Hand-over after the visit to the home-security retailer

They want a solar security camera for house walls, sheds and gates without mains power. The owner steers it, watches and talks through it from a phone. It wakes when a person comes near, and records by day and night to a standard microSD card. Plan on 100,000 a year.

**On the wall**
- One person hangs it from a ladder with four ordinary 4 mm screws in 6 mm plugs. Mass at most 1.8 kg.
- At every setting it stays within 280 mm wide, 380 mm high and 230 mm out from the wall.
- The solar panel's slope can be set by hand, without tools, anywhere from 25 to 50 degrees above horizontal. It must stay put in gusts of 30 m/s.

**Seeing**
- The view turns through at least 300 degrees, at 45 degrees a second or faster.
- It tilts from level to at least 75 degrees below.
- It notices people over a field at least 70 degrees wide.
- A sideways push of 50 N on the camera head, from a ball or a ladder, must not unseat it.

**Power**
- A full battery gives 20 hours of recording under its own lamps, with no sun at all.
- One hour of full sun pays for at least two hours of that.
- It charges in full sun at air temperatures from 5 to 40 °C.
- In a dark winter the owner takes the battery indoors and charges it from a USB-C phone charger. The wall fixing stays where it is.

**Weather**
- Electronics and battery protected to IP66 (IEC 60529), with years of sun, rain and frost.

The maker is a mid-sized consumer-electronics firm. It assembles in house and has regular suppliers for plastics and rubber moulding, die casting, extrusion, sheet-metal and turned parts, plating and painting, circuit boards, cable sets, optics, batteries and catalogue hardware.

The designer's answer:

## What the wind and the nights ask

A 30 m/s gust has a pressure of 0.6 × 30² = 540 Pa. On a 245 × 180 mm panel with a drag factor of 1.4 that is 33 N; I design for 35 N, centred a quarter of the way up the panel.

Recording under lamps may draw 2.8 W: camera 1 W, lamps about 1 W, the rest radio and control. Twenty hours need 56 Wh, and an hour of sun must return 5.6 Wh.

## Five choices that set the shape

| Question | Chosen | Alternative | Why it loses |
|---|---|---|---|
| What carries the panel? | Fixed wall arm | The turning camera | A gust centred a quarter of the way in from one side gives 35 N × sin 60° × 61 mm = 1,850 N mm about the pan axis; the geared motor gives 35 × 34/21 = 57 |
| Where is the battery? | In the panel's back | In the wall arm | Charging indoors would need a second sealed door there, or the arm off the wall |
| Where is the pan motor? | Beside the axis, with a gear pair | On the axis | It blocks the way of the wires |
| Where is the tilt motor? | In the head | In the fork | The cheek has 8.5 mm of room; the motor is 19 mm long |
| How is the slope locked? | Second bolt, 18 mm from the pivot | Clamped pivot alone | It needs 1,700 N of clamp; a wing nut gives about 1,000 |

So a wall arm holds a bell-shaped housing. Under the bell a fork (the yoke) pans, and in the fork a head tilts. The panel slopes above on its own bracket.

## Cells behind a hot panel

Five 3 Ah cells hold 55.5 Wh, just short. Six 18650 cells in parallel hold 66.6 Wh and lie in one flat row, 111 × 69 mm.

Eleven silicon strips of 18.7 × 158 mm in series give about 5.5 V, enough for a step-down charger. A 7 mm air gap separates the laminate from the battery well, and slots at the tray's upper and lower edges let the warm air rise out. Even so, in still sun the pack is estimated to run 11 K above the air. Ordinary cells, which stop charging at 45 °C, would give up in air of 34 °C. These are rated for charging at 55 °C, and the charger's cut-off is set there.

The laminate sits on 1 mm foam tape, because glass and plastic grow differently: 142 mm × 50 K × 85 × 10⁻⁶ = 0.6 mm at a corner.

## Holding the slope by hand

The gust acts 65 mm from the pivot, so it turns the panel with 2,275 N mm. At the locking bolt, with two rubbing faces and friction of 0.2, that needs 2,275 / (2 × 0.2 × 18) = 316 N of clamp. A wing nut on M5 tightened to 1 N m gives about 1,000 N.

The bolts squeeze the steel cheeks on steel sleeves that stand 0.3 mm proud of the plastic knuckle at each side, so the plastic cannot creep under the clamp. Shoulders on the cheeks stop the panel at 20 and 60 degrees.

## Turning without a slip ring

The brief asks for 300 degrees, not endless turning, so slack wires may twist in the hollow hub; the gear leaves them a 12 mm hole. A 25 × 37 × 7 mm ball bearing carries the yoke. A lug meets a rib under the deck at ±170 degrees, and the controller counts steps from there. The 21-tooth pinion drives 34 teeth.

## A head that carries its own motor

The motor's shaft is held in a slot of the yoke, so motor and head turn together about two 18 mm trunnions. The load is estimated at 17 N mm, against 35 from the motor. The wires leave through the left trunnion, which flares for their bend.

A sideways push spreads the fork, so the trunnions need depth: 3.7 mm sits in the left seat and 2.2 mm in the right.

## Two sealed rooms and one sheltered one

Head and battery well are sealed separately. The well breathes through a membrane; the head has only the microphone's, with a foam gasket behind it that slows the air, so its breathing is still to be tested. The head's 1.4 mm cord lies in a 1.05 mm groove (25% squeeze); the lid's 2 mm cord has 1.6 mm (20%). The tilt shaft's ring is squeezed only 8%, so that the motor can turn it. The pan drive has no rubbing seal: the bell overlaps the yoke, and its neck drains.

## Materials and processes at 100,000 a year

Mass speaks against cast aluminium. Tray floor and lid plate alone are about 140 cm³: 0.15 kg in ASA, 0.38 kg in aluminium of the same thickness, which would use up over half of the 0.4 kg in hand. ASA also stands sunlight unpainted.

| Pieces | Material and process | What it asks of the shape |
|---|---|---|
| Tray, battery lid, wall arm, bell, cap | White ASA, injection moulded | Walls mostly 2 to 3 mm, draft, cored bosses |
| Yoke, pivot caps, side covers, head shells | Black ASA, injection moulded | Partings on visible seams; slides for trunnions |
| Deck | ABS, injection moulded | Bearing seat with a short undrafted land |
| Pan gear, pinion | PA6 and acetal, injection moulded | Unlike plastics, 0.3 mm backlash |
| Face plate, lamp window | PC, polished moulds | Gate marks in a hidden pocket |
| Sensor dome | HDPE, injection moulded | Thin wall that passes body heat |
| Reflectors | ABS, moulded and metallised | Open cones, flutes along the pull |
| Two seals, card flap | Silicone, compression moulded | Room to bulge, small undercuts |
| Foam ring | Foam, die-cut | Plain flat shape |
| Panel bracket | 1.5 mm DC01 steel, progressive die, coated | Holes clear of bends |
| Three boards | FR4, etched and reflowed | Keyed plugs |

Bought: laminate, protected battery pack, two geared steppers, bearing, 38 mm camera module, speaker, antennas, M12 switch, USB socket and gland, the panel's sealed plug and socket, wiring, lens glass, sleeves, tape, O-rings, inserts and stainless screws.

## Order of assembly

1. Bond the panes into the head front. Add dome, reflectors, foam ring, lamp board, camera and tilt motor, then close it with the rear shell, which already carries speaker and main board.
2. Press the head into the yoke; fit pivot caps and side covers.
3. Put the bearing in the deck, the yoke's hub through it, then gear and pan motor.
4. Screw the bell to the arm and the deck into the bell. Lay in the antennas, join the plugs and fit the cap.
5. Build the panel: inserts, tape, laminate, charge board, pack, lid.
6. Screw on the bracket, bolt on the panel and plug in its lead.

## Check against the brief

| Target | Verdict |
|---|---|
| 100,000 a year | Met by choice of process |
| 280 × 380 × 230 mm | Met: 245 wide, 335 high, 207 out, at the worst settings |
| 1.8 kg | Met: about 1.4 kg |
| Four 4 mm wall screws, hung by one person from a ladder | Screws met: four 5.5 × 9 mm slots. Hanging **missed**: no screw head passes the slots, so one hand holds the camera, the other drives, and none holds the ladder. The plate needs a keyhole, to hang on a screw already in the wall |
| Slope 25 to 50°, by hand | Met: 20 to 60°, wing nut |
| Holds in 30 m/s gusts | Clamp met: 316 N needed against the gust and about 40 N against the panel's own weight, about 1,000 available; strength of the plastic bosses to be tested |
| Turn 300° | Met: 340° |
| 45° a second | To be tested with the pan motor sealed: 54 if the motor's shaft makes 88 |
| Tilt to 75° below level | Met: 90° |
| Notices people over 70° | To be tested; the outer lenslets aim 78° apart |
| 50 N push on the head | To be tested; estimated to draw the trunnions 2.7 and 1.8 mm out of their seats |
| 20 hours under lamps | Met with new cells: 66.6 / 2.8 = 23.8 h. Open for aged or cold ones, as 20 hours take 84% of the capacity: larger cells or a lower draw must be worked out |
| Two hours per hour of sun | To be tested: (8 − 0.5 charger loss) / 2.8 = 2.7 h at the laminate's rated 8 W, but a hot laminate gives less |
| Charges in sun, 5 to 40 °C | To be tested at the top: in still sun at 40 °C the pack is estimated to reach 40 + 11 = 51 °C, and its cells charge up to 55 °C |
| USB-C charging indoors | **Missed**: the panel unplugs and unbolts, and the arm stays, but the pivot's lock nut takes two spanners. **Unsafe** on a ladder, where that leaves no hand free: before release, one hand must be able to take the panel off and put it back, both bolts included, while a tether holds it, all tried from a ladder. Still to be worked out are a pivot and a lock that one hand can open and close, and where the tether holds |
| IP66 and years outdoors | To be tested for the head; **missed** at the battery lid, which must be made stiffer or get more screws to keep its seal squeezed, and at the pan motor and the plugs under the cap, which are only sheltered, not sealed. Both must be sealed before release, though a seal on the motor's shaft will cost some torque. Still to be worked out are a closed motor with that seal, and sealed plugs that still pass the trunnion's 9.6 mm bore |
| Phone control, talk, night recording to microSD | Provided for; range and sound to be tested |

The model doesn't have the changes needed before release yet: it still has a wall plate without a keyhole, a battery lid that bows, a panel that takes two spanners to remove and has no tether, and an unsealed pan motor and plugs.

The trade-offs I accept, except the lid's seal:
- The battery lid bows between its screws. Its seal may fall to about 15% squeeze, and to about 9% after creep. That is too little against jets: the lid must be made stiffer or get more screws before release. This is the first thing to test for IP66.
- The tilt seal is light, for the motor's sake.
- White and infrared lamps work in turn, never together, to stay within 2.8 W.
- Changing the pack is a bench job with ten screws. Opening the head means removing cap, deck and yoke first.
- The main board relies on keyed plugs against swapped leads.

design.py (build123d, millimetres) builds the pieces and their assembly, and ends with product, the parts list, where each made piece names the folder of its shop programs. Its other words: bodies: what moves as one, the first standing still; joins: how the copies of a body hold; joints: a tree, each at 0 in the pose drawn; holds_by: the pair that keeps a setting, or hand, or load; stops: copies that meet at the end of a range; couples: gears, screws, belts and cables; cables: drawn only; order: each copy with the way it comes from, and how far; show: about six seconds of the product at work; stands: false if it is held, hung or bolted down; mounted: what a wall, door or bench holds; in_place: wound, tied or threaded where it sits; yearly: how many are made in a year; spec: the ratings, loads, sizes and flows of such a product. Part 1 of 2:

FILE: design.py
"""Solar pan-tilt security camera: a wall arm carries a sloping solar panel and a bell, under which a yoke pans and a head tilts."""
from functools import cache
from math import acos, copysign, cos, degrees, hypot, radians, sin, tan

from build123d import *


def around(r, count, start=0):
    return [(r * cos(radians(start + k * 360 / count)), r * sin(radians(start + k * 360 / count))) for k in range(count)]


ADD, CUT, KEEP = Mode.ADD, Mode.SUBTRACT, Mode.INTERSECT
WALL, THIN, RIB, DRAFT = 2.2, 2, 1.3, 0.6
LEAN = tan(radians(DRAFT))
SMALL, MEDIUM, LARGE = 2.2, 2.9, 3.5  # tapping screws
PILOT = {SMALL: 1.75, MEDIUM: 2.35, LARGE: 2.85}
BOSS = {SMALL: 4.5, MEDIUM: 6, LARGE: 7.5}
CLEAR = {SMALL: 2.5, MEDIUM: 3.2, LARGE: 4}
PCB, RING_ROOM = 1.6, 0.8  # boards, and the room for O-rings of 1 mm cord

RIM_Z, PANEL_EDGE, SLOPE, DIP = 83.1, (-20, 94.5), 55, 21
SLOPE_MIN, SLOPE_MAX, PAN, TILT, SWING = 20, 60, 170, 90, (-44.7, 14.7)  # ranges

# Panel: z counts from the top of the tray's rim
PANEL_W, PANEL_L, TRAY_H, FRAME, LEDGE = 245, 180, 13, 6, -4
LAMINATE_W, LAMINATE_L, LAMINATE_T, WAFER_T, RIBBON_T = 230, 165, 2.5, 0.2, 0.2
STRIPS, STRIP_PITCH, STRIP_W, STRIP_L, STRIP_CUT = 11, 19.6, 18.7, 158, 7.5
CUT_STRIPS = {0: 180, 5: 0, 6: 180, 10: 0}  # the strips from a wafer's edge, and how they are turned
RIBBON_PITCH, RIBBON_W, RIBBON_L = 52, 1, 217
TAPE_T, TAPE_W, LEDGE_W = 1, 4, 6  # foam tape under the laminate's edge lets glass and tray grow apart
AIR_GAP, TRAY_RIBS = 7, (70, 52)  # air that rises through this gap keeps the laminate's heat from the cells
AIR_SLOTS, AIR_SLOT = [(x, y) for x in (-85, -52, 0, 52, 85) for y in (-73.5, 73.5)], (26, 5, 2)
FLOOR = LEDGE - AIR_GAP - WALL
WELL_W, WELL_L, WELL_R, WELL_Y, WELL_Z = 122, 120, 6, 4, FLOOR - 18.8  # battery well
LID_W, LID_L, LID_T, LID_Z, LID_CORD = 149, 147, 2.8, WELL_Z - 1.6, 2
LID_BOSSES = [Rot(0, 0, a + turn) * Pos(-out, along) for a in (0, 180) for turn, out, row in ((0, 69.5, (-52, 0, 52)), (90, 68.5, (-25, 25))) for along in row]
LID_SCREWS = [(place.position.X, place.position.Y) for place in LID_BOSSES]
INSERT_D, INSERT_L, INSERT_BOSS, INSERT_HOLE_L, LID_HOLE = 4, 6, 8, 7.5, 3.4  # M3 brass inserts take the lid's screws
CELLS, CELL_PITCH, CELL_D, PACK_L, PACK_Y, PACK_Z = 6, 18.4, 18.8, 69, WELL_Y - 14, FLOOR - 10.3  # 18650 cells, welded and sleeved
CRADLES, CRADLE_Z, PAD_T = [PACK_Y - 20, PACK_Y + 20], PACK_Z + 3.5, 1  # foam pads press the pack into its cradles
CHARGER_W, CHARGER_L, CHARGER_Y, CHARGER_Z = 76, 24, WELL_Y + 45, FLOOR - 5.8
CHARGER_HOLES = [(x, y) for x in (-34, 34) for y in (-8, 8)]
CHARGER_PLUGS = {"solar": (-28, -5), "usb": (-28, 5), "pack": (14, 6), "switch": (26, 5), "out": (26, -5)}
SOLAR_HOLE, SOLAR_BOSS, SOLAR_BORE = (-48, CHARGER_Y), 12.5, 8  # for the laminate's wires
GLAND_D, GLAND_IN, GLAND_OUT, PORT_L = 12.3, 8, 22, 11  # for M12 fittings
LID_PORTS = {"lead": (0, 46), "switch": (47, 46), "usb": (-47, 46)}
BREATHER_AT, BREATHER_D = (28, 46), 3  # lets the well breathe through a membrane

# Panel hinge
KNUCKLE_W, KNUCKLE_R, KNUCKLE_Y, KNUCKLE_H, HINGE_BORE = 41.4, 6, 16, 9, 5.5
SLEEVE_D, SLEEVE_L = 8, 42  # the bolts clamp the cheeks on steel sleeves, so that no plastic can creep or shrink under them
LOCK_R, GUSSET_PITCH, GUSSET_H = 18, 35, 12.5  # a second bolt runs in the cheeks' slots and locks the slope
BRACKET_T, BRACKET_R, BRACKET_Z, BRACKET_H, BRACKET_EYE, CHEEK_R = 1.5, 1.5, 120, 38, 19, 4
BRACKET_HOLES = [(x, z) for x in (-14, 14) for z in (-13, 13)]

# Wall arm: z counts out from the wall
WALL_Y = 150
PLATE_W, PLATE_H, PLATE_R, PLATE_T, PLATE_MID = 118, 130, 39, 12, 36
EAR_AT, EAR_R, EAR_T = (58, 59), 23.5, 3
SLOT_AT, SLOT_L, SLOT_W, SLOT_ANGLE, PIP_AT = (46.5, 45), 9, 5.5, 50, (-52.5, 38.5)  # slots for 4 mm wall screws
ARM_L = 62
ARM_ROWS = [(9, 102, -21, 96, 36), (20, 84, -8, 94, 24), (32, 70, 4, 91.5, 13), (44, 58, 12, 85, 10.5), (ARM_L, 45, 16.5, 70, 10)]  # out, width, bottom, top, corner
POST_W, POST_BOTTOM, POST_TOP, POST_OUT, POST_EDGE, ARM_WALL = 51, 78, 142, 38, 2, 3.2
PEGS, PEG_L, PEG_FLOOR = [(x, z) for x in (-12, 12) for z in (27, 45)], 11, 2.5  # the bell's screw bosses stand in sockets of the arm
NECK_HOLE, NECK_HOLE_Z = 11, 36  # for the lead and its plug

# Bell and cap
BELL_R, BELL_TOP_R, BELL_H = 52.5, 42.4, 51
BELL_MOUTH, CURB_H, DRAIN_D = 56, 3, 3  # rain that passes the cap's seam runs round the curb and out of the neck
APRON, APRON_RISE = [(-23.2, -54), (23.2, -54), (32, -22), (-32, -22)], 0.6  # plan of the raised front
TONGUE_W, TONGUE_R, TONGUE_RISE = 22, 49.3, 1.3
DOME_R, CAP_TOP, BAND_W, BAND_RISE = 54.5, 72.2, 23.5, 0.8
NECK_W, NECK_BOTTOM, NECK_R, NECK_ROOT, TROUGH_W, TAIL_TOP = 46, 16, 10, 36, 40.8, 70
NECK_END = WALL_Y - ARM_L
TAIL_END = NECK_END - 0.6  # the cap's gate mark stands clear of the arm
CAP_SCREWS, CAP_WELL = [(0, -35, BELL_H), (0, 60, 36)], 5.4
ANTENNA_X, ANTENNA_Y, ANTENNA_D, ANTENNA_L, STUB_D, STUB_GAP = 30.5, 72, 8.8, 82, 6.5, 1.55
ANTENNA_IN = TROUGH_W / 2 - ANTENNA_X

# Pan drive
DECK_R, DECK_Z, BEARING_D, BEARING_BORE, BEARING_W = 47.6, 25, 37, 25, 7  # bearing 6805
BEARING_Z, BEARING_LAND = DECK_Z - BEARING_W, 2.8  # each seat grips on a land without draft
TOWERS = around(35, 3, 90)
KEEPERS = [(0, -21.2), (0, 21.2)]
HUB_SCREWS, HUB_HOLE = around(8.8, 3), 12
MODULE, GEAR_TEETH, PINION_TEETH, BACKLASH, GEAR_W, PINION_W = 1, 34, 21, 0.3, 5, 5.8
PINION_FOOT, SHAFT_GRIP = 0.7, 0.08  # pinion and yoke are so much tighter than the shafts' flats
PINION_X = MODULE * (GEAR_TEETH + PINION_TEETH) / 2
MOTOR_D, MOTOR_L, MOTOR_OFFSET, MOTOR_EARS, MOTOR_EAR_T, MOTOR_Z = 24, 19, 7, 31, 0.8, 37  # 24BYJ48 stepper
SHAFT_D, SHAFT_L, SHAFT_FLATS, FLATS_L, MOTOR_COLLAR = 5, 11, 3, 6, 3
PAN_EARS = [(PINION_X - MOTOR_OFFSET, s * MOTOR_EARS / 2) for s in (-1, 1)]
STOP_R = (25.3, 29.5)

# Yoke: z counts from the tilt axis
TILT_DROP, YOKE_R, YOKE_TOP_R, YOKE_H, ROOF_R, ROOF_Z = 36, 49, 49.5, 38, 30, 51.5
CHEEK_X, SEAM_X, SEAM_GAP, ARCH_H, ARCH_R, ARCH_CORNER, ARCH_BEVEL, ARCH_EDGE = 36.5, 43.2, 0.15, 32.7, 52, 26, (3.2, 1.2), 1.8
COVER_W = 43.6
PIVOT_SCREWS = [(40.8, -15), (40.8, 15)]
TRUNNION_D, TRUNNION_BORE, TRUNNION_END, DOG_END, PIVOT_PLAY = 18, 9.6, 38.7, 43, 0.3  # greased; the bore squeezes the shaft's O-ring 8%
LEFT_END, LEFT_MOUTH = 40.2, 13  # the left trunnion is longer, to stay in its seat when a push spreads the fork, and flared for the harness
TRUNNION_ENDS = {-1: LEFT_END, 1: TRUNNION_END}
HUB_TOP, WAY_W, WAY_R, WAY_T = DECK_Z + TILT_DROP, 10, 48, 1.6  # a trough leads the harness over the head
WAY_CLIPS, CLIP_SIZE = [(-21, 1.6), (-28, -1.6)], (2.2, 7)

# Head: z runs along the line of sight from the tilt axis, y is up
BALL_R, FLAT_X, SPLIT_Z, FACE_Z, HEAD_WALL = 47, 35.6, -12, 46, 3
SPLIT_R = (BALL_R**2 - SPLIT_Z**2) ** 0.5
SNOUT_ROWS = [(24, 36, 37.5, 2.1), (32, 33.4, 34.4, 2.25), (39, 32.2, 32.9, 2.32), (FACE_Z, 31.7, 32.4, 2.36)]  # z, half width, half height, fullness
PLATE_EDGE = [(0, 30.8), (11.8, 29.2), (21.7, 23.6), (28, 14.1), (30.1, 0), (28.9, -11), (25.5, -17.7), (19, -20.9), (12, -19.8), (6, -15.8), (0, -14.2)]
GLAZING_T, CHIN_Z, BULKHEAD_Z = 1, 44.8, 42
SEAT_Z = FACE_Z - 2 * GLAZING_T
WINDOW_TOP = PLATE_EDGE[0][1] - 3  # a flat on the lamp window leaves a pocket under the face plate for the gate marks of both
RING_D, RING_BORE, LENS_GLASS_D, LENS_D = 21, 15.5, 17, 14
CUPS, CUP_D, CUP_THROAT, CUP_FLUTES = [(20.9, 10.7), (22.3, 0), (20.9, -10.7)], 9.8, 5.4, 20
LAMPS = [(s * x, y) for s in (-1, 1) for x, y in CUPS]
CUP_GATE = (CUPS[0][0], CUPS[0][1] + (CUP_D + 2.1) / 2)  # on the reflector's rim
STATUS, STATUS_D = [(-13.1, 20.6), (13.1, 20.6)], 2.6
PIR_AT, PIR_D, PIR_WALL = (0, -22.3), 14.6, 0.8
LENSLETS, LENSLET_T = [(0, 1, 20), (30, 6, 18), (60, 12, 13)], 1.1  # rings as lean, count and inner radius; each focuses on the sensor, 9.7 to 8.5 behind it
PIR_SEAT, PIR_GLAND, PIR_GLAND_D = BULKHEAD_Z - 0.9, 1.9, 16.9  # for an O-ring 14.5 x 1.5
EYE_AT, EYE_D, MIC_AT, MIC_D, MIC_PITCH = (-15.4, -24.4), 4.6, (15.4, -24.4), 1.1, 2.3
MIC_PORT, MIC_H, MEMBRANE_T, GASKET_T = (MIC_AT[0] - MIC_PITCH, MIC_AT[1]), 2.2, 0.2, 3  # a foam gasket leads the sound from the port to the capsule
LED_W, LED_L, LED_R, LED_Z, LED_HOLE = 57, 59, 25, 37.5, 16
LED_SCREWS, LED_PLUG = [(0, 25), (-11.5, -14), (11.5, -14)], (0, 17)
CAMERA_W, CAMERA_HOLES, SPACER_L = 38, [(x, y) for x in (-17, 17) for y in (-17, 17)], 16  # 38 mm camera board
FOAM_D, FOAM_T = 25, 6  # light seal round the lens
CAMERA_Z = LED_Z - PCB - SPACER_L
TILT_MOTOR_X, TILT_EARS = 31.4, [(s * MOTOR_EARS / 2, -MOTOR_OFFSET) for s in (-1, 1)]
SUNK_X = TILT_MOTOR_X + 3
HEAD_SCREWS, HEAD_SCREW_Z, HEAD_SCREW_SEAT = [(x, y) for x in (-20, 20) for y in (-31.8, 31.8)], 6, 3.2
HEAD_CORD, GROOVE_AT, GROOVE_W, GROOVE_H, LAND = 1.4, 2.1, 1.75, 1.05, 3.8
SPIGOT_R, SPIGOT_W, SPIGOT_T, SPIGOT_H = SPLIT_R - HEAD_WALL - 0.1, 58, 1.3, 2  # centres the shells on each other
MAIN_EDGE = [(11.5, 29), (26, 16), (26, -17), (12.5, -32.3), (-12.5, -32.3), (-26, -17), (-26, 16), (-11.5, 29)]
MAIN_Z, MAIN_SCREWS = -27, [(x, y) for x in (-22, 22) for y in (-14.5, 14.5)]
MAIN_PLUGS = {"power": (1, 25.2), "pan": (-15.5, 9.5), "tilt": (-15.5, -9.5), "lamps": (8, 18), "camera": (-1, -11.5), "speaker": (16, -20), "radio": (-4.5, 8.6)}
SPEAKER_D, SPEAKER_H, SPEAKER_Z = 28, 5, -41.5
BAY_W, BAY_H, BAY_R, BAY_Y, BAY_Z, BAY_WALL = 24, 12, 3, -34, -22.4, 1.5  # pocket under the flap
CARD_X, CARD_W, CARD_H, CARD_OUT, RESET_X = -2, 15.6, 1.7, 2, 9.3  # a push-push microSD socket stands out of the pocket's floor, and throws the card 3 past its rim
FLAP_SQUEEZE, TETHER_AT, TETHER_D, TETHER_L = 0.3, (-8, 2.6), 2, 16

# Leads; the coils' leads, and those of 2.6 mm and more, have several cores
LOOM = {"plus": (1.5, -3.7), "minus": (1.5, -2.1), "coil A": (1.4, -0.5), "coil B": (1.4, 1.1), "radio": (1.1, 2.55), "camera": (1.1, 3.85)}  # diameter, and place across the harness
SEAL_HOLES = dict(zip(LOOM, sorted(around(2.5, len(LOOM), 15))))
SEAL_X, SEAL_L, LOOM_R = -35.5, 3, 10  # the grommet ends deep in the trunnion, which leaves room for a bend of this radius
POLES = {"plus": -1, "minus": 1}  # the two wires from the cells to the head
COILS = {"coil A": -1, "coil B": 1}  # a two-core lead for each coil of a motor
POWER_D, INLINE_L, PANEL_PLUG_L, PLUG_H, POWER_PLUG_H = 3.5, 14, 26, 3.2, 5.7
POWER_R, CORE_D, CORE_R = 12.5, 1.3, 5  # the power lead and its two cores bend on more than three times their size
LOOP_Z = PANEL_PLUG_L + POWER_R + 1


# ---- Features that the pieces share. Each is made at the current locations.

def rod(d, z0, z1, mode=ADD):
    add(Solid.make_cylinder(d / 2, abs(z1 - z0), Plane((0, 0, min(z0, z1)))), mode=mode)


def cone(d0, d1, z0, z1, mode=ADD):
    add(Solid.make_cone(d0 / 2, d1 / 2, abs(z1 - z0), Plane((0, 0, z0), z_dir=(0, 0, z1 - z0))), mode=mode)


def boss(d, tip, root, mode=ADD):
    """A drafted boss or cored well, d across at its tip."""
    cone(d, d + 2 * LEAN * abs(root - tip), tip, root, mode)


def pilot(screw, mouth, floor):
    cone(PILOT[screw], PILOT[screw] - 2 * LEAN * abs(floor - mouth), mouth, floor, CUT)


def screw_boss(screw, tip, root, depth):
    boss(BOSS[screw], tip, root)
    pilot(screw, tip, tip + copysign(depth, root - tip))


def prism(outline, z0, z1, mode=ADD, draft=DRAFT):
    """The outline lies at z0 and narrows by its draft toward z1."""
    face, rise = outline.face(), (0, 0, abs(z1 - z0))
    solid = Solid.extrude_taper(face, rise, draft) if draft else Solid.extrude(face, rise)
    add(Pos(0, 0, z0) * (solid if z1 > z0 else solid.mirror(Plane.XY)), mode=mode)


def rect(w, l, r=0):
    with BuildSketch() as sketch:
        RectangleRounded(w, l, r) if r else Rectangle(w, l)
    return sketch.sketch


def sector(r0, r1, a0, a1):
    with BuildSketch() as sketch:
        Circle(r1)
        Circle(r0, mode=CUT)
        Polygon((0, 0), *[around(2 * r1, 1, a)[0] for a in (a0, (a0 + a1) / 2, a1)], align=None, mode=KEEP)
    return sketch.sketch


def cord_ring(outline, d):
    path = outline.wire()
    with BuildPart() as ring:
        with BuildSketch(Plane(path @ 0, z_dir=path % 0)):
            Circle(d / 2)
        sweep(path=path)
    return ring.part


# ---- Solar panel

PACK = Pos(0, PACK_Y - PACK_L / 2, PACK_Z) * Rot(-90, 0, 0)


def make_tray():
    with BuildPart() as tray:
        prism(rect(PANEL_W, PANEL_L, 7), -TRAY_H, 0, draft=1)
        fillet(tray.edges().group_by(Axis.Z)[-1], 4)
        prism(rect(PANEL_W - 2 * THIN, PANEL_L - 2 * THIN, 5), -TRAY_H, -2.8, CUT, draft=1)
        steps = ((FRAME, LEDGE - TAPE_T, 0.5), (FRAME + LEDGE_W, LEDGE - AIR_GAP, 3))
        for (inset, z, r), top in zip(steps, (-2, LEDGE - TAPE_T)):
            prism(rect(PANEL_W - 2 * (inset - THIN), PANEL_L - 2 * (inset - THIN), r + THIN), top, z - WALL)
        for inset, z, r in steps:
            prism(rect(PANEL_W - 2 * inset, PANEL_L - 2 * inset, r), 0, z, CUT)
        with GridLocations(0, TRAY_RIBS[1], 1, 2):  # ribs under the laminate
            prism(rect(PANEL_W - 2 * (FRAME + LEDGE_W) + 1, RIB + 0.2), LEDGE - AIR_GAP, LEDGE - AIR_GAP + 2.5)
        with GridLocations(TRAY_RIBS[0], 0, 2, 1):
            prism(rect(RIB + 0.2, PANEL_L - 2 * (FRAME + LEDGE_W) + 1), LEDGE - AIR_GAP, LEDGE - TAPE_T)
        with Locations(*AIR_SLOTS):
            prism(rect(*AIR_SLOT), LEDGE - AIR_GAP, FLOOR, CUT)
        with Locations((0, WELL_Y)):
            with Locations(*LID_BOSSES):
                with Locations((4, 0)):
                    prism(rect(6, RIB + 0.3), FLOOR, WELL_Z + 5)
                boss(INSERT_BOSS, LID_Z, FLOOR)
                rod(INSERT_D, LID_Z, LID_Z + INSERT_HOLE_L, CUT)
                boss(INSERT_BOSS - 2 * RIB, LID_Z + INSERT_HOLE_L + THIN, LEDGE - AIR_GAP, CUT)
            prism(rect(WELL_W + 2 * WALL + 0.2, WELL_L + 2 * WALL + 0.2, WELL_R + WALL), FLOOR, WELL_Z)
            prism(rect(WELL_W, WELL_L, WELL_R), WELL_Z, FLOOR, CUT)
        with BuildPart():  # cradles
            with Locations(*[(0, y) for y in CRADLES]):
                prism(rect(WELL_W + 1, RIB + 0.2), FLOOR, CRADLE_Z)
            add(PACK * make_pack(), mode=CUT)
        with Locations((0, PACK_Y)), GridLocations(0, PACK_L + RIB + 1, 1, 2):  # end stops
            prism(rect(WELL_W + 1, RIB + 0.3), FLOOR, PACK_Z)
        with Locations((0, CHARGER_Y)), Locations(*CHARGER_HOLES):
            screw_boss(SMALL, CHARGER_Z, FLOOR, 5.8)
        with Locations(SOLAR_HOLE):  # taped to the laminate round its wires
            boss(SOLAR_BOSS, LEDGE - TAPE_T, LEDGE - AIR_GAP)
            boss(SOLAR_BORE, FLOOR, LEDGE - TAPE_T, CUT)
    return tray.part


def make_edge_tape():
    """Laid from the roll, all round the tray's ledge."""
    with BuildPart() as tape:
        with BuildSketch():
            Rectangle(LAMINATE_W, LAMINATE_L)
            Rectangle(LAMINATE_W - 2 * TAPE_W, LAMINATE_L - 2 * TAPE_W, mode=CUT)
        extrude(amount=TAPE_T)
    return tape.part


def make_layer(w, l, t):
    """The solar laminate, one of its ribbons, or a foam pad."""
    with BuildPart() as layer:
        prism(rect(w, l), 0, t, draft=0)
    return layer.part


def make_strip(cut=False):
    with BuildPart() as strip:
        with BuildSketch() as outline:
            Rectangle(STRIP_W, STRIP_L)
            if cut:
                chamfer(outline.vertices().group_by(Axis.X)[-1], STRIP_CUT)
        extrude(amount=WAFER_T)
    return strip.part


def well_line(out):
    """An outline that stands so far outside the middle of the well's wall."""
    return rect(WELL_W + 2 + 2 * out, WELL_L + 2 + 2 * out, WELL_R + 1 + out)


def knuckle_section(inset=0):
    with BuildSketch() as section:
        with BuildLine():
            nose = CenterArc((0, -LOCK_R), KNUCKLE_R - inset, 181, 178)
            foot = (KNUCKLE_R + 0.5 - inset, KNUCKLE_H - inset / 5)
            Polyline(nose @ 1, foot, (-foot[0], foot[1]), nose @ 0)
        make_face()
    return section.sketch


KNUCKLE = Plane((0, KNUCKLE_Y, -LID_T - KNUCKLE_H), x_dir=(0, 1, 0), z_dir=(1, 0, 0)).location

def make_lid():
    with BuildPart() as lid:
        prism(rect(LID_W, LID_L, 9), 0, -LID_T, draft=1)
        for out in (2.6, -1.3):  # the two lips of the seal's groove
            prism(well_line(out), 0, 3.5)
            prism(well_line(out - RIB), 3.5, 0, CUT)
        with BuildPart():  # gussets lead the hinge's moment to the screws
            with GridLocations(GUSSET_PITCH, 0, 2, 1):
                prism(rect(WALL + 0.1, LID_L - 6), -LID_T, -LID_T - GUSSET_H)
            with BuildSketch(Plane.YZ.shift_origin((0, 0, -LID_T))):
                Polygon((-LID_L / 2, 0), (-LID_L / 2, -1.5), (0, -GUSSET_H), (KNUCKLE_Y + 10, -GUSSET_H), (LID_L / 2, -1.5), (LID_L / 2, 0), align=None)
            extrude(amount=GUSSET_PITCH, both=True, mode=KEEP)
        with Locations(KNUCKLE):
            prism(knuckle_section(), -KNUCKLE_W / 2, KNUCKLE_W / 2, draft=0)
            for side in (-1, 1):
                prism(knuckle_section(2.5), side * KNUCKLE_W / 2, side * 1.5, CUT)
                with Locations((0, 0), (0, -LOCK_R)):
                    boss(SLEEVE_D + 3, side * KNUCKLE_W / 2, 0)
                    rod(SLEEVE_D - SHAFT_GRIP, 0, side * KNUCKLE_W / 2, CUT)
        with Locations(*LID_SCREWS):
            rod(LID_HOLE, 0, -LID_T, CUT)
        with Locations(BREATHER_AT):
            rod(BREATHER_D, 0, -LID_T, CUT)
        with Locations(*LID_PORTS.values()):
            rod(GLAND_D, 0, -LID_T, CUT)
            rod(14.6, RING_ROOM - LID_T, -LID_T, CUT)
    return lid.part


def make_lid_seal():
    return cord_ring(well_line(0), LID_CORD)


def make_charge_board():
    with BuildPart() as board:
        prism(rect(CHARGER_W, CHARGER_L, 2), 0, PCB, draft=0)
        with Locations(*CHARGER_HOLES):
            rod(CLEAR[SMALL], 0, PCB, CUT)
    return board.part


BODY = Pos(0, 0, RIM_Z)
PANEL = BODY * Pos(0, *PANEL_EDGE) * Rot(SLOPE, 0, 0) * Pos(0, PANEL_L / 2)
LID = PANEL * Pos(0, WELL_Y, LID_Z)
HINGE = (LID * KNUCKLE).position
ARM = BODY * Pos(0, WALL_Y) * Rot(90, 0, 0)
BRACKET = ARM * Pos(0, BRACKET_Z, POST_OUT)
PIVOT = tuple((BRACKET.inverse() * Pos(HINGE)).position)[1:]


def cheek_corners():
    """The bracket's cheek, as (up, out): its two shoulders meet the lid at the ends of the panel's range."""
    def shoulder(slope, along):
        a = radians(slope)
        return PIVOT[0] + KNUCKLE_H * cos(a) + along * sin(a), PIVOT[1] + KNUCKLE_H * sin(a) - along * cos(a)
    root = BRACKET_T + BRACKET_R + 2
    return [(-BRACKET_H / 2, root), shoulder(SLOPE_MAX, -16), shoulder(SLOPE_MAX, -4), shoulder(SLOPE_MIN, 4), shoulder(SLOPE_MIN, 16), (BRACKET_H / 2, root)]


def lock_slot():
    """The way of the locking bolt in the cheek."""
    return Edge.make_circle(LOCK_R, Plane(PIVOT), 180 + SLOPE_MIN, 180 + SLOPE_MAX)


def make_bracket():
    bend = BRACKET_T + BRACKET_R
    with BuildPart() as bracket:
        with BuildSketch(Plane.XZ):
            with Locations((0, bend + 2)):
                RectangleRounded(SLEEVE_L + 2 * BRACKET_T, 2 * bend + 4, bend)
                RectangleRounded(SLEEVE_L, 2 * BRACKET_R + 4, BRACKET_R, mode=CUT)
        extrude(amount=BRACKET_H / 2, both=True)
        split(bisect_by=Plane.XY.offset(bend + 2), keep=Keep.BOTTOM)
        with BuildSketch(Plane.YZ.offset(SLEEVE_L / 2), Plane.YZ.offset(-SLEEVE_L / 2 - BRACKET_T)) as cheek:
            Polygon(*cheek_corners()[::-1], align=None)
            fillet(cheek.vertices().sort_by(Axis.Y)[2:], CHEEK_R)
            with Locations(PIVOT):
                Circle(HINGE_BORE / 2, mode=CUT)
            SlotArc(lock_slot(), HINGE_BORE, mode=CUT)
        extrude(amount=BRACKET_T)
        rod(BRACKET_EYE, 0, BRACKET_T, CUT)
        with Locations(*BRACKET_HOLES):
            rod(CLEAR[LARGE], 0, BRACKET_T, CUT)
    return bracket.part


# ---- Fixed body

@cache
def arm_form(inset=0, sink=0):
    """Plate, arm and pedestal as one solid; with inset and sink, the room inside."""
    with BuildPart() as form:
        with Locations((0, PLATE_MID)):
            prism(rect(PLATE_W - 2 * inset, PLATE_H - 2 * inset, PLATE_R - inset), 0, PLATE_T - sink, draft=1.5)
        fillet(form.edges().group_by(Axis.Z)[-1], 5 - inset)
        for out, w, bottom, top, r in ARM_ROWS:
            with BuildSketch(Plane((0, (bottom + top) / 2, out - sink))):
                RectangleRounded(w - 2 * inset, top - bottom - 2 * inset, r - inset)
        loft()
        with BuildPart() as post:
            with Locations((0, (POST_BOTTOM + POST_TOP) / 2)):
                prism(rect(POST_W - 2 * inset, POST_TOP - POST_BOTTOM - 2 * inset, 5 - inset), 0, POST_OUT - sink, draft=1)
            fillet(post.edges().group_by(Axis.Z)[-1], POST_EDGE - inset / 2)
        with Locations((0, PLATE_MID)), GridLocations(2 * EAR_AT[0], 2 * EAR_AT[1], 2, 2):
            cone(2 * (EAR_R + inset) - 1, 2 * (EAR_R + inset) + 4, 0 if inset else EAR_T, 30, CUT)
    return form.part


def make_wall_arm():
    with BuildPart() as arm:
        add(arm_form())
        add(arm_form(WALL, ARM_WALL), mode=CUT)
        with BuildSketch():
            for sx, sy in ((1, 1), (1, -1), (-1, 1), (-1, -1)):
                with Locations((sx * SLOT_AT[0], PLATE_MID + sy * SLOT_AT[1])):
                    SlotOverall(SLOT_L, SLOT_W, rotation=sx * sy * SLOT_ANGLE)
        extrude(amount=EAR_T, mode=CUT)
        with Locations((PIP_AT[0], PLATE_MID + PIP_AT[1])):
            cone(3.8, 2.8, EAR_T, EAR_T + 1)
        with Locations((0, BRACKET_Z)):
            rod(GLAND_D, POST_OUT - ARM_WALL, POST_OUT, CUT)
            with Locations(*[(x + copysign(5, x), z) for x, z in BRACKET_HOLES]):
                prism(rect(9, RIB + 0.3), POST_OUT - ARM_WALL, POST_OUT - 13.5)
            with Locations(*BRACKET_HOLES):
                boss(BOSS[LARGE], POST_OUT - 14, POST_OUT - ARM_WALL)
                pilot(LARGE, POST_OUT, POST_OUT - 12.5)
        with Locations(*PEGS):
            boss(BOSS[LARGE] + 3.8, ARM_L - PEG_L - PEG_FLOOR, ARM_L - ARM_WALL)
            boss(BOSS[LARGE] + 0.15, ARM_L - PEG_L, ARM_L, CUT)
            cone(BOSS[LARGE] + 2.2, BOSS[LARGE], ARM_L, ARM_L - 1.1, CUT)
            rod(CLEAR[LARGE], ARM_L - PEG_L - PEG_FLOOR, ARM_L - PEG_L, CUT)
        with Locations((0, NECK_HOLE_Z)):
            rod(NECK_HOLE, ARM_L - ARM_WALL, ARM_L, CUT)
    return arm.part


@cache
def bell_form(grow=0):
    r, top = BELL_R + grow, (BELL_TOP_R + grow, BELL_H)
    with BuildPart() as form:
        with BuildSketch(Plane.XZ) as profile:
            with BuildLine():
                skirt = Line((r, 0), (r - 0.35, 10))
                TangentArc(skirt @ 1, top, tangent=skirt % 1)
                Polyline(top, (0, BELL_H), (0, 0), (r, 0))
            make_face()
            if grow >= 0:
                fillet(profile.vertices().sort_by(Axis.X)[-1], 1)
        revolve(axis=Axis.Z)
    return form.part


@cache
def neck():
    with BuildPart() as form:
        with Locations(Pos(0, 0, BELL_H) * Rot(-90, 0, 0)):
            prism(rect(NECK_W, 2 * (BELL_H - NECK_BOTTOM), NECK_R), NECK_ROOT, NECK_END)
        split(bisect_by=Plane.XY.offset(BELL_H), keep=Keep.BOTTOM)
    return form.part


@cache
def trough():
    """The room in the bell's neck, open to the top."""
    with BuildPart() as room:
        with Locations((0, (NECK_ROOT + NECK_END - ARM_WALL) / 2)):
            prism(rect(TROUGH_W, NECK_END - ARM_WALL - NECK_ROOT), BELL_H, NECK_BOTTOM + 2.7)
        fillet(room.edges().group_by(Axis.Z)[0].filter_by(Axis.Y), NECK_R - ARM_WALL)
        add(bell_form(), mode=CUT)
        with BuildPart():
            with Locations((0, ANTENNA_Y)):
                rod(DRAIN_D, NECK_BOTTOM, NECK_BOTTOM + 4)
            add(neck(), mode=KEEP)
    return room.part


STUB = Pos(0, ANTENNA_Y, BELL_H) * Rot(0, 90, 0)


def make_bell():
    with BuildPart() as bell:
        add(bell_form())
        with BuildSketch(mode=Mode.PRIVATE) as apron:
            Polygon(*APRON, align=None)
        with BuildSketch(mode=Mode.PRIVATE) as tongue:
            Circle(TONGUE_R)
            with Locations((0, -TONGUE_R)):
                Rectangle(TONGUE_W + 1, 30, mode=KEEP)
            fillet(tongue.vertices().group_by(Axis.Y)[0], 3)
        for plan, rise in ((apron, APRON_RISE), (tongue, TONGUE_RISE)):
            with BuildPart():
                add(bell_form(rise))
                prism(plan.sketch, 0, BELL_H + 1, KEEP)
        add(neck())
        add(trough(), mode=CUT)
        with BuildPart(mode=CUT):
            add(bell_form(-THIN))
            split(bisect_by=Plane.XY.offset(BELL_H - WALL), keep=Keep.BOTTOM)
        mouth = ((0, BELL_MOUTH), (PINION_X - MOTOR_OFFSET, MOTOR_D + 3))  # opening for wires and motor
        for x, d in mouth:
            with Locations((x, 0)):
                boss(d + 3, BELL_H + CURB_H, BELL_H)
        for x, d in mouth:
            with Locations((x, 0)):
                boss(d, BELL_H - WALL, BELL_H + CURB_H, CUT)
        with Locations(*TOWERS):
            rod(CLEAR[MEDIUM], BELL_H - WALL, BELL_H, CUT)
        with Locations(CAP_SCREWS[0][:2]):
            boss(BOSS[SMALL], BELL_H - 10, BELL_H - WALL)
            pilot(SMALL, BELL_H, BELL_H - 8.5)
        with Locations(CAP_SCREWS[1][:2]):
            screw_boss(SMALL, CAP_SCREWS[1][2], NECK_BOTTOM + 2, 16)
        with Locations(STUB):
            rod(STUB_D + 0.3, -NECK_W, NECK_W, CUT)
        with Locations(*[Pos(x, NECK_END, z) * Rot(-90, 0, 0) for x, z in PEGS]):
            cone(BOSS[LARGE] + 1.6, BOSS[LARGE], 0, 0.8)
            screw_boss(LARGE, PEG_L, 0, PEG_L + 0.5)
        with Locations(Pos(0, NECK_END, NECK_HOLE_Z) * Rot(90, 0, 0)):
            rod(NECK_HOLE, 0, ARM_WALL + 0.5, CUT)
    return bell.part


@cache
def dome_form(grow=0):
    with BuildPart() as form:
        with Locations((0, 0, CAP_TOP - DOME_R)):
            Sphere(DOME_R + grow)
        cone(2 * (BELL_TOP_R + grow), 2 * (BELL_TOP_R + grow) - 20, BELL_H, BELL_H + 25, KEEP)
    return form.part


@cache
def tail_form(inset=0):
    with BuildPart() as form:
        with Locations((0, (TAIL_END - inset) / 2)):
            prism(rect(TROUGH_W + 2 * WALL - 2 * inset, TAIL_END - inset), BELL_H, TAIL_TOP - inset)
        fillet(form.edges().group_by(Axis.Z)[-1].filter_by(Axis.Y), 14 - inset)
    return form.part


def make_cap():
    with BuildPart() as cap:
        add(dome_form(BAND_RISE))
        prism(rect(BAND_W, 3 * BELL_R), BELL_H, CAP_TOP + 2, KEEP, draft=1)
        add([dome_form(), tail_form()])
        add([dome_form(-WALL), tail_form(WALL)], mode=CUT)
        for (x, y, foot), roof in zip(CAP_SCREWS, (CAP_TOP, TAIL_TOP - 1)):
            with BuildPart():
                with Locations((x, y)):
                    boss(CAP_WELL + 3, foot, roof)
                if y < 0:
                    add(dome_form(-1), mode=KEEP)
            with Locations((x, y)):
                boss(CAP_WELL, foot + THIN, CAP_TOP, CUT)
                rod(CLEAR[SMALL], foot, foot + THIN, CUT)
        with Locations(STUB):
            rod(STUB_D + 0.3, -NECK_W, NECK_W, CUT)
    return cap.part


def make_deck():
    under = DECK_Z - THIN
    with BuildPart() as deck:
        boss(2 * DECK_R, under - 4, DECK_Z)
        boss(2 * (DECK_R - THIN), under, under - 4, CUT)
        boss(BEARING_D + 2 * WALL, BEARING_Z - 1.5, under)
        prism(sector(STOP_R[0] - 2, STOP_R[1], 90 - (180 - PAN) / 2, 90 + (180 - PAN) / 2), under, BEARING_Z - 1)
        with Locations(*KEEPERS):
            boss(BOSS[MEDIUM], BEARING_Z - 1, under)
            pilot(MEDIUM, DECK_Z, BEARING_Z)
        rod(BEARING_D, BEARING_Z, BEARING_Z + BEARING_LAND, CUT)
        cone(BEARING_D, BEARING_D + 0.3, BEARING_Z + BEARING_LAND, DECK_Z, CUT)
        rod(BEARING_D - 3.5, BEARING_Z - 1.5, BEARING_Z, CUT)
        with Locations(*TOWERS):
            cone(9, 6.6, DECK_Z, BELL_H - WALL)
            cone(5, 3.8, under, BELL_H - WALL - 10.5, CUT)
            pilot(MEDIUM, BELL_H - WALL, BELL_H - WALL - 9)
        with Locations(*PAN_EARS):
            screw_boss(MEDIUM, MOTOR_Z, DECK_Z, 11.5)
    return deck.part


def gear_outline(teeth):
    """Involute teeth of 20 degrees, the first on +x."""
    pitch = MODULE * teeth / 2
    base, root, tip = pitch * cos(radians(20)), pitch - 1.25 * MODULE, pitch + MODULE
    roll = lambda r: degrees(tan(acos(base / r)) - acos(base / r))
    half = lambda r: 90 / teeth - degrees(BACKLASH / 4 / pitch) + roll(pitch) - roll(max(r, base))
    point = lambda r, a: (r * cos(radians(a)), r * sin(radians(a)))
    with BuildSketch() as gear:
        Circle(root)
        with BuildSketch(mode=Mode.PRIVATE) as tooth:
            with BuildLine():
                for side in (-1, 1):
                    ThreePointArc(*[point(r, side * half(r)) for r in (base, pitch, tip)])
                    Line(point(base, side * half(base)), point(root - 0.5, side * half(base)))
                for r in (root - 0.5, tip):
                    Line(point(r, -half(r)), point(r, half(r)))
            make_face()
        with PolarLocations(0, teeth):
            add(tooth.sketch)
    return gear.sketch


def shaft_section(play=0):
    with BuildSketch() as section:
        Circle((SHAFT_D + play) / 2)
        Rectangle(SHAFT_D + 1, SHAFT_FLATS + play, mode=KEEP)
    return section.sketch


def make_pan_gear():
    with BuildPart() as gear:
        rod(BEARING_BORE + 3.5, 0, THIN)
        prism(gear_outline(GEAR_TEETH), THIN, THIN + GEAR_W, draft=0)
        boss(BEARING_BORE + 0.5, THIN, THIN + GEAR_W, CUT)
        rod(HUB_HOLE, 0, THIN, CUT)
        with Locations(*HUB_SCREWS):
            rod(CLEAR[SMALL], 0, THIN, CUT)
    return gear.part


def make_pinion():
    """It is pressed on the shaft's flats, up to the shoulder."""
    with BuildPart() as pinion:
        prism(gear_outline(PINION_TEETH), 0, PINION_W, draft=0)
        boss(14, THIN, PINION_W, CUT)
        boss(9, PINION_W, THIN)
        rod(9, -PINION_FOOT, 0)
        prism(shaft_section(-SHAFT_GRIP), -PINION_FOOT, PINION_W, CUT, draft=0)
    return pinion.part


# ---- Yoke

@cache
def yoke_form(inset=0):
    r, top = YOKE_R - inset, YOKE_TOP_R - inset
    with BuildPart() as form:
        with BuildSketch(Plane.XZ):
            with BuildLine():
                side = Line((top, YOKE_H - inset / 2), (r, 0))
                TangentArc(side @ 1, (20, -(r**2 - 20**2) ** 0.5), tangent=side % 1)
                Polyline((20, -(r**2 - 20**2) ** 0.5), (0, -(r**2 - 20**2) ** 0.5), (0, ROOF_Z - inset), (ROOF_R - inset / 3, ROOF_Z - inset), side @ 0)
            make_face()
        revolve(axis=Axis.Z)
    return form.part


def cheek_plane(x):
    """The cheeks lean in toward the top."""
    return Plane((x, 0, 0), z_dir=(copysign(1, x), 0, LEAN))


def seam_plane(x):
    """The covers' seams lean out toward the top."""
    return Plane((x, 0, 0), z_dir=(copysign(1, x), 0, -LEAN))


def fork(bevelled):
    """Yoke and pivot caps as one solid, with the arch cut through. Its edge is bevelled on the yoke, and rounded on the caps."""
    with BuildPart() as form:
        add(yoke_form())
        with BuildSketch(Plane.XZ) as arch:
            with Locations((0, ARCH_H - ARCH_R)):
                Circle(ARCH_R)
            with Locations((0, -ARCH_R)):
                Rectangle(2 * ARCH_R - 1, ARCH_R)
            Polygon(*[(s * (CHEEK_X - LEAN * z), z) for s, z in ((-1, -60), (1, -60), (1, 60), (-1, 60))], align=None, mode=KEEP)
            fillet(arch.vertices().group_by(Axis.Y)[-1], ARCH_CORNER)
        extrude(amount=2 * YOKE_R, both=True, mode=CUT)
        if bevelled:
            skin = max((face for face in form.faces().filter_by(GeomType.CONE) if face.center().Z < YOKE_H), key=lambda face: face.area)
            chamfer(skin.edges().sort_by_distance((0, -YOKE_R, ARCH_H))[0], *ARCH_BEVEL, reference=skin)
        else:
            fillet([e for e in form.edges(Select.LAST) if hypot(e.center().X, e.center().Y) > 30], ARCH_EDGE)
        for side in (-1, 1):
            split(bisect_by=seam_plane(side * SEAM_X), keep=Keep.BOTTOM)
    return form.part


@cache
def yoke_pocket():
    """The room behind a side cover, open to the top."""
    with BuildPart() as pocket:
        boss(2 * (YOKE_R - THIN), WALL, ROOF_Z)
        prism(rect(2 * YOKE_R, COVER_W - 1.2), ROOF_Z, WALL)
        split(bisect_by=cheek_plane(CHEEK_X + THIN))
        split(bisect_by=seam_plane(SEAM_X), keep=Keep.BOTTOM)
    return pocket.part


ACROSS = Plane.YZ.location  # z along the tilt axis
ALONG = Plane.XZ.location  # z from back to front
clip_z = lambda x: ((WAY_R + WAY_T + 2) ** 2 - (x + 1) ** 2) ** 0.5


def wire_way():
    """The room in the trough, open to the top from the hub to the left pocket, less two clips that reach over the harness."""
    with BuildPart() as room:
        with Locations((-19.5, 0)):
            prism(rect(41, WAY_W, 1), HUB_TOP, 28)
        with Locations(ALONG):
            rod(2 * (WAY_R + WAY_T), -WAY_W, WAY_W, CUT)
        for x, y in WAY_CLIPS:
            with Locations((x, y)):
                prism(rect(*CLIP_SIZE), clip_z(x), clip_z(x) + WAY_T, CUT)
    return room.part


def clip_windows():
    with BuildPart() as windows:
        for x, y in WAY_CLIPS:
            with Locations((x, y)):
                prism(rect(*[size + 0.3 for size in CLIP_SIZE]), clip_z(x) - 9, clip_z(x))
    return windows.part


def trunnion_seat():
    with BuildPart() as seat:
        with Locations(ACROSS):
            rod(TRUNNION_D + PIVOT_PLAY, -YOKE_R, YOKE_R)
        for side, end in TRUNNION_ENDS.items():
            split(bisect_by=cheek_plane(side * (end + PIVOT_PLAY)), keep=Keep.BOTTOM)
    return seat.part

def make_yoke():
    shoulder = BEARING_Z + TILT_DROP
    with BuildPart() as yoke:
        add(fork(bevelled=True))
        split(bisect_by=Plane.XY)
        with BuildPart(mode=CUT):
            add(yoke_form(THIN))
            boss(2 * (YOKE_R - THIN) - 0.8, ROOF_Z, -1, KEEP)
            for side in (-1, 1):
                split(bisect_by=cheek_plane(side * CHEEK_X), keep=Keep.BOTTOM)
        with BuildPart():  # the trough
            with Locations((-17.2, 0)):
                prism(rect(40, WAY_W + 2 * WAY_T), ROOF_Z, 28)
            with Locations(ALONG):
                rod(2 * WAY_R, -WAY_W, WAY_W, CUT)
            add(yoke_form(1), mode=KEEP)
        with PolarLocations(0, 2):
            add(yoke_pocket(), mode=CUT)
            with Locations(*PIVOT_SCREWS):
                rod(CLEAR[SMALL], 0, WALL, CUT)
        with Locations(ACROSS):  # hood with the key slot for the tilt motor's shaft
            prism(sector(1, TRUNNION_D / 2 + WALL, 0, 180), CHEEK_X + 1, SEAM_X + 1, draft=0)
        with Locations((SEAM_X - 2, 0)):
            prism(rect(6, 9), 0, -3)
            prism(rect(7, SHAFT_FLATS - SHAFT_GRIP), -3, SHAFT_D / 2 + 0.3, CUT, draft=0)
            prism(rect(9, SHAFT_FLATS + 1), -3, -1.8, CUT, draft=28)
        with Locations((2 - SEAM_X, 0)):  # the harness rises between two ribs, whose feet stop the tilt
            with GridLocations(0, WAY_W + THIN, 1, 2):
                prism(rect(6.6, THIN), WALL, 16)
            prism(rect(6, WAY_W), 0, WALL, CUT, draft=0)
        add(trunnion_seat(), mode=CUT)
        for side in (-1, 1):
            split(bisect_by=seam_plane(side * SEAM_X), keep=Keep.BOTTOM)
        boss(BEARING_BORE + 3, shoulder, ROOF_Z)
        rod(BEARING_BORE, shoulder, shoulder + BEARING_LAND)
        cone(BEARING_BORE, BEARING_BORE - 0.3, shoulder + BEARING_LAND, HUB_TOP)
        boss(BEARING_BORE - 2 * WALL, ROOF_Z, HUB_TOP, CUT)
        with Locations(*HUB_SCREWS):
            screw_boss(SMALL, HUB_TOP, ROOF_Z, 9)
        add([wire_way(), clip_windows()], mode=CUT)
        prism(sector(*STOP_R, 270 - (180 - PAN) / 2, 270 + (180 - PAN) / 2), ROOF_Z, ROOF_Z + 5)
    return yoke.part


def make_pivot_cap():
    with BuildPart() as cap:
        add(fork(bevelled=False))
        split(bisect_by=Plane.XY, keep=Keep.BOTTOM)
        split(bisect_by=Plane.YZ)
        with BuildPart(mode=CUT):
            add(yoke_form(THIN))
            with Locations(ACROSS):
                rod(COVER_W - 2.4, CHEEK_X, SEAM_X + 1)
            split(bisect_by=cheek_plane(CHEEK_X + THIN))
            with Locations(*PIVOT_SCREWS):
                prism(rect(9, BOSS[SMALL] + 0.1), -24, 0, CUT)
        with Locations(*PIVOT_SCREWS):
            pilot(SMALL, 0, -13)
        add(trunnion_seat(), mode=CUT)
    return cap.part


def make_side_cover():
    with BuildPart() as cover:
        add(yoke_form())
        add(yoke_form(THIN), mode=CUT)
        split(bisect_by=seam_plane(SEAM_X + SEAM_GAP))
        with BuildSketch(Plane.YZ.offset(SEAM_X - 1)):
            Circle(COVER_W / 2)
            Polygon((COVER_W / 2, 0), (COVER_W / 2 + 0.3, YOKE_H + 3), (-COVER_W / 2 - 0.3, YOKE_H + 3), (-COVER_W / 2, 0), align=None)
        extrude(amount=10, mode=KEEP)
        with BuildPart():  # tabs under the pivot cap's screws
            with Locations(ACROSS), Locations(*[(y, WALL + THIN / 2) for x, y in PIVOT_SCREWS]):
                prism(rect(5.5, THIN + 0.1), YOKE_R - 1, TRUNNION_END)
            with Locations(*PIVOT_SCREWS):
                rod(CLEAR[SMALL], 0, 2 * WALL, CUT)
            add(yoke_form(1), mode=KEEP)
    return cover.part


# ---- Head

def superellipse(a, b, n):
    turn = [radians(k * 15) for k in range(24)]
    points = [(cos(t) * (r := (abs(cos(t) / a) ** n + abs(sin(t) / b) ** n) ** (-1 / n)), sin(t) * r) for t in turn]
    return Face(Wire([Edge.make_spline([Vector(p) for p in points], periodic=True)]))


def face_outline(grow=1):
    points = PLATE_EDGE + [(-x, y) for x, y in PLATE_EDGE[-2:0:-1]]
    return Face(Wire([Edge.make_spline([Vector(p) * grow for p in points[::-1]], periodic=True)]))


def rim_line(inset):
    """An outline that lies so far inside the seam of the head's shells."""
    with BuildSketch() as line:
        Circle(SPLIT_R - inset, mode=ADD)
        Rectangle(2 * (FLAT_X - inset), 2 * BALL_R, mode=KEEP)
        fillet([v for v in line.vertices() if abs(v.Y) > 1], 4.5 - inset)
    return line.sketch


@cache
def front_form(inset=0):
    with BuildPart() as form:
        with BuildSketch(Plane.YZ):
            with BuildLine():
                band = Line((SPLIT_R - inset, SPLIT_Z), (SPLIT_R - inset - 0.3, 7))
                nose = TangentArc(band @ 1, (28 - inset, 39.5 - inset / 2), tangent=band % 1)
                Polyline(nose @ 1, (0, (nose @ 1).Y), (0, SPLIT_Z), band @ 0)
            make_face()
        revolve(axis=Axis.Z)
        loft([Pos(0, 0, z) * superellipse(a - inset, b - inset, n) for z, a, b, n in SNOUT_ROWS])
        prism(rect(2 * (FLAT_X - inset), 3 * BALL_R), SPLIT_Z, BULKHEAD_Z if inset else FACE_Z, KEEP)
    return form.part


@cache
def rear_form(inset=0):
    with BuildPart() as form:
        Sphere(BALL_R - inset, rotation=(0, 0, 90))
        prism(rect(2 * (FLAT_X - inset), 3 * BALL_R), SPLIT_Z, -BALL_R - 2, KEEP)
    return form.part


def make_head_front():
    with BuildPart() as front:
        add(front_form())
        with BuildPart(mode=CUT):  # the room, less the bosses and ribs that stand in it
            add(front_form(HEAD_WALL))
            for x, y in HEAD_SCREWS:
                with Locations((x, y)):
                    boss(BOSS[MEDIUM], HEAD_SCREW_Z, FACE_Z, CUT)
                    with Locations(Rot(0, 0, degrees(acos(x / hypot(x, y))) * copysign(1, y)) * Pos(5, 0)):
                        prism(rect(6, 2), FACE_Z - 12, HEAD_SCREW_Z + 1, CUT)
            for y, z in TILT_EARS:
                with Locations((TILT_MOTOR_X + 3 - LEAN * (FACE_Z - z), y)):
                    prism(rect(6, 8), FACE_Z, SPLIT_Z, CUT)
            with Locations(*LED_SCREWS):
                boss(BOSS[SMALL], LED_Z, FACE_Z, CUT)
        with Locations(*HEAD_SCREWS):
            pilot(MEDIUM, HEAD_SCREW_Z, HEAD_SCREW_Z + 16)
        with Locations(*LED_SCREWS):
            pilot(SMALL, LED_Z, LED_Z + 5.4)
        prism(face_outline(1.005), SEAT_Z, FACE_Z, CUT, draft=0)
        with BuildSketch(Plane((*PIR_AT, CHIN_Z))):
            Polygon((0, 9), (6.5, 9), (8, 1.8), (12.6, -8), (16, -12), (0, -12), align=None)
            mirror(about=Plane.YZ)
        extrude(amount=FACE_Z - CHIN_Z, mode=CUT)
        cone(RING_D, RING_D - 0.2, SEAT_Z, FACE_Z + 0.4)
        cone(RING_BORE, RING_D - 2, SEAT_Z + 0.8, FACE_Z + 0.4, CUT)
        rod(RING_BORE, BULKHEAD_Z, FACE_Z, CUT)
        rod(LENS_GLASS_D + 0.4, BULKHEAD_Z, SEAT_Z, CUT)
        with Locations(*LAMPS):
            rod(CUP_D + 2.3, BULKHEAD_Z, SEAT_Z, CUT)
        with PolarLocations(0, 2), Locations(CUP_GATE):  # pockets for the reflectors' gate marks
            prism(rect(2.6, 1.6, 0.5), BULKHEAD_Z, SEAT_Z, CUT, draft=0)
        with Locations(*STATUS):
            rod(STATUS_D, BULKHEAD_Z, SEAT_Z, CUT)
        with Locations(PIR_AT):
            rod(PIR_GLAND_D + 2.2, PIR_SEAT, BULKHEAD_Z)
            rod(PIR_GLAND_D, LED_Z - 3, PIR_SEAT + PIR_GLAND, CUT)
            rod(PIR_D + 0.3, BULKHEAD_Z, FACE_Z, CUT)
        with Locations(EYE_AT):
            rod(EYE_D - 1, BULKHEAD_Z, FACE_Z, CUT)
            rod(EYE_D + 0.2, FACE_Z - 1.5, FACE_Z, CUT)
        with Locations(MIC_AT), Locations((0, 0), *around(MIC_PITCH, 4)):
            rod(MIC_D, FACE_Z - 1.5, FACE_Z, CUT)
        with Locations(MIC_PORT):  # only this hole goes through, under the membrane
            rod(MIC_D, BULKHEAD_Z, FACE_Z, CUT)
        with Locations(ACROSS):
            for side, end in TRUNNION_ENDS.items():
                rod(TRUNNION_D, side * (FLAT_X - 1), side * end)
            prism(sector(TRUNNION_BORE / 2, TRUNNION_D / 2, 90, 270 - TILT), -LEFT_END, -DOG_END, draft=0)  # the stop's dog swings below the harness
            rod(TRUNNION_BORE, -DOG_END, DOG_END, CUT)
            cone(TRUNNION_BORE, LEFT_MOUTH, -TRUNNION_END, -DOG_END, CUT)
            with Locations(*TILT_EARS):  # for M3 countersunk screws
                rod(3.2, TILT_MOTOR_X - 1, FLAT_X, CUT)
                cone(3.2, 7, SUNK_X - 1.75, SUNK_X + 0.15, CUT)
                rod(7, SUNK_X + 0.15, FLAT_X, CUT)
    return front.part


BAY = Plane((0, BAY_Y, BAY_Z), x_dir=(1, 0, 0), z_dir=(0, -1, 0)).location  # z out of the pocket's floor
CARD_AT = (CARD_X, MAIN_Z + (PCB + CARD_H) / 2 - BAY_Z)


def bay():
    """The pocket, with the socket's window and the holes for reset button and tether."""
    with BuildPart() as room:
        prism(rect(BAY_W + 24 * LEAN, BAY_H + 24 * LEAN, BAY_R), 12, 0)
        with Locations(CARD_AT):
            prism(rect(CARD_W + 1, CARD_H + PCB + 1), 0, -BAY_WALL - 0.5, draft=10)
        for at, d in (((RESET_X, MAIN_Z + PCB + 0.8 - BAY_Z), 1.8), (TETHER_AT, TETHER_D - SHAFT_GRIP)):
            with Locations(at):
                rod(d, 0, -BAY_WALL - 0.5)
    return BAY * room.part


def make_head_rear():
    with BuildPart() as rear:
        add(rear_form())
        with BuildPart(mode=CUT):
            add(rear_form(WALL))
            prism(rim_line(LAND), SPLIT_Z, -BALL_R, KEEP)
            with Locations(*MAIN_SCREWS):
                boss(BOSS[SMALL], MAIN_Z, -BALL_R, CUT)
            with Locations((0, BAY_Y + BAY_WALL - 8)):
                prism(rect(BAY_W + 2 * BAY_WALL + 0.6, 16), -34, BAY_Z + BAY_H / 2 + THIN, CUT)
            boss(SPEAKER_D + 3, SPEAKER_Z + 3, -BALL_R, CUT)
            boss(SPEAKER_D - 3, -BALL_R, SPEAKER_Z, ADD)
            add(rear_form(WALL), mode=KEEP)
        rod(SPEAKER_D + 0.3, SPEAKER_Z, SPEAKER_Z + 3, CUT)
        with BuildSketch(Plane.XY.offset(SPLIT_Z)):
            add(rim_line(GROOVE_AT - GROOVE_W / 2))
            add(rim_line(GROOVE_AT + GROOVE_W / 2), mode=CUT)
        extrude(amount=-GROOVE_H, mode=CUT)
        with BuildPart():
            boss(2 * SPIGOT_R, SPLIT_Z + SPIGOT_H, SPLIT_Z - 7)
            boss(2 * (SPIGOT_R - SPIGOT_T), SPLIT_Z - 7, SPLIT_Z + SPIGOT_H, CUT)
            prism(rect(SPIGOT_W, 2 * BALL_R), SPLIT_Z - 7, SPLIT_Z + SPIGOT_H, KEEP)
        with BuildPart():
            with Locations(*HEAD_SCREWS):
                boss(8.8, HEAD_SCREW_Z, -BALL_R)
            with BuildPart(mode=KEEP):
                add(rear_form(1))
                rod(2 * BALL_R, SPLIT_Z, HEAD_SCREW_Z)
        with Locations(*HEAD_SCREWS):
            boss(5.9, HEAD_SCREW_SEAT, -BALL_R, CUT)
            rod(CLEAR[MEDIUM], HEAD_SCREW_SEAT, HEAD_SCREW_Z, CUT)
            rod(5.3, HEAD_SCREW_Z - RING_ROOM, HEAD_SCREW_Z, CUT)
        with Locations(*MAIN_SCREWS):
            pilot(SMALL, MAIN_Z, MAIN_Z - 6.5)
        with Locations((0, 0), *around(4.5, 6), *around(9, 12)):
            rod(1.8, -BALL_R, SPEAKER_Z, CUT)
        add(bay(), mode=CUT)
    return rear.part


def make_head_seal():
    return cord_ring(rim_line(GROOVE_AT), HEAD_CORD)
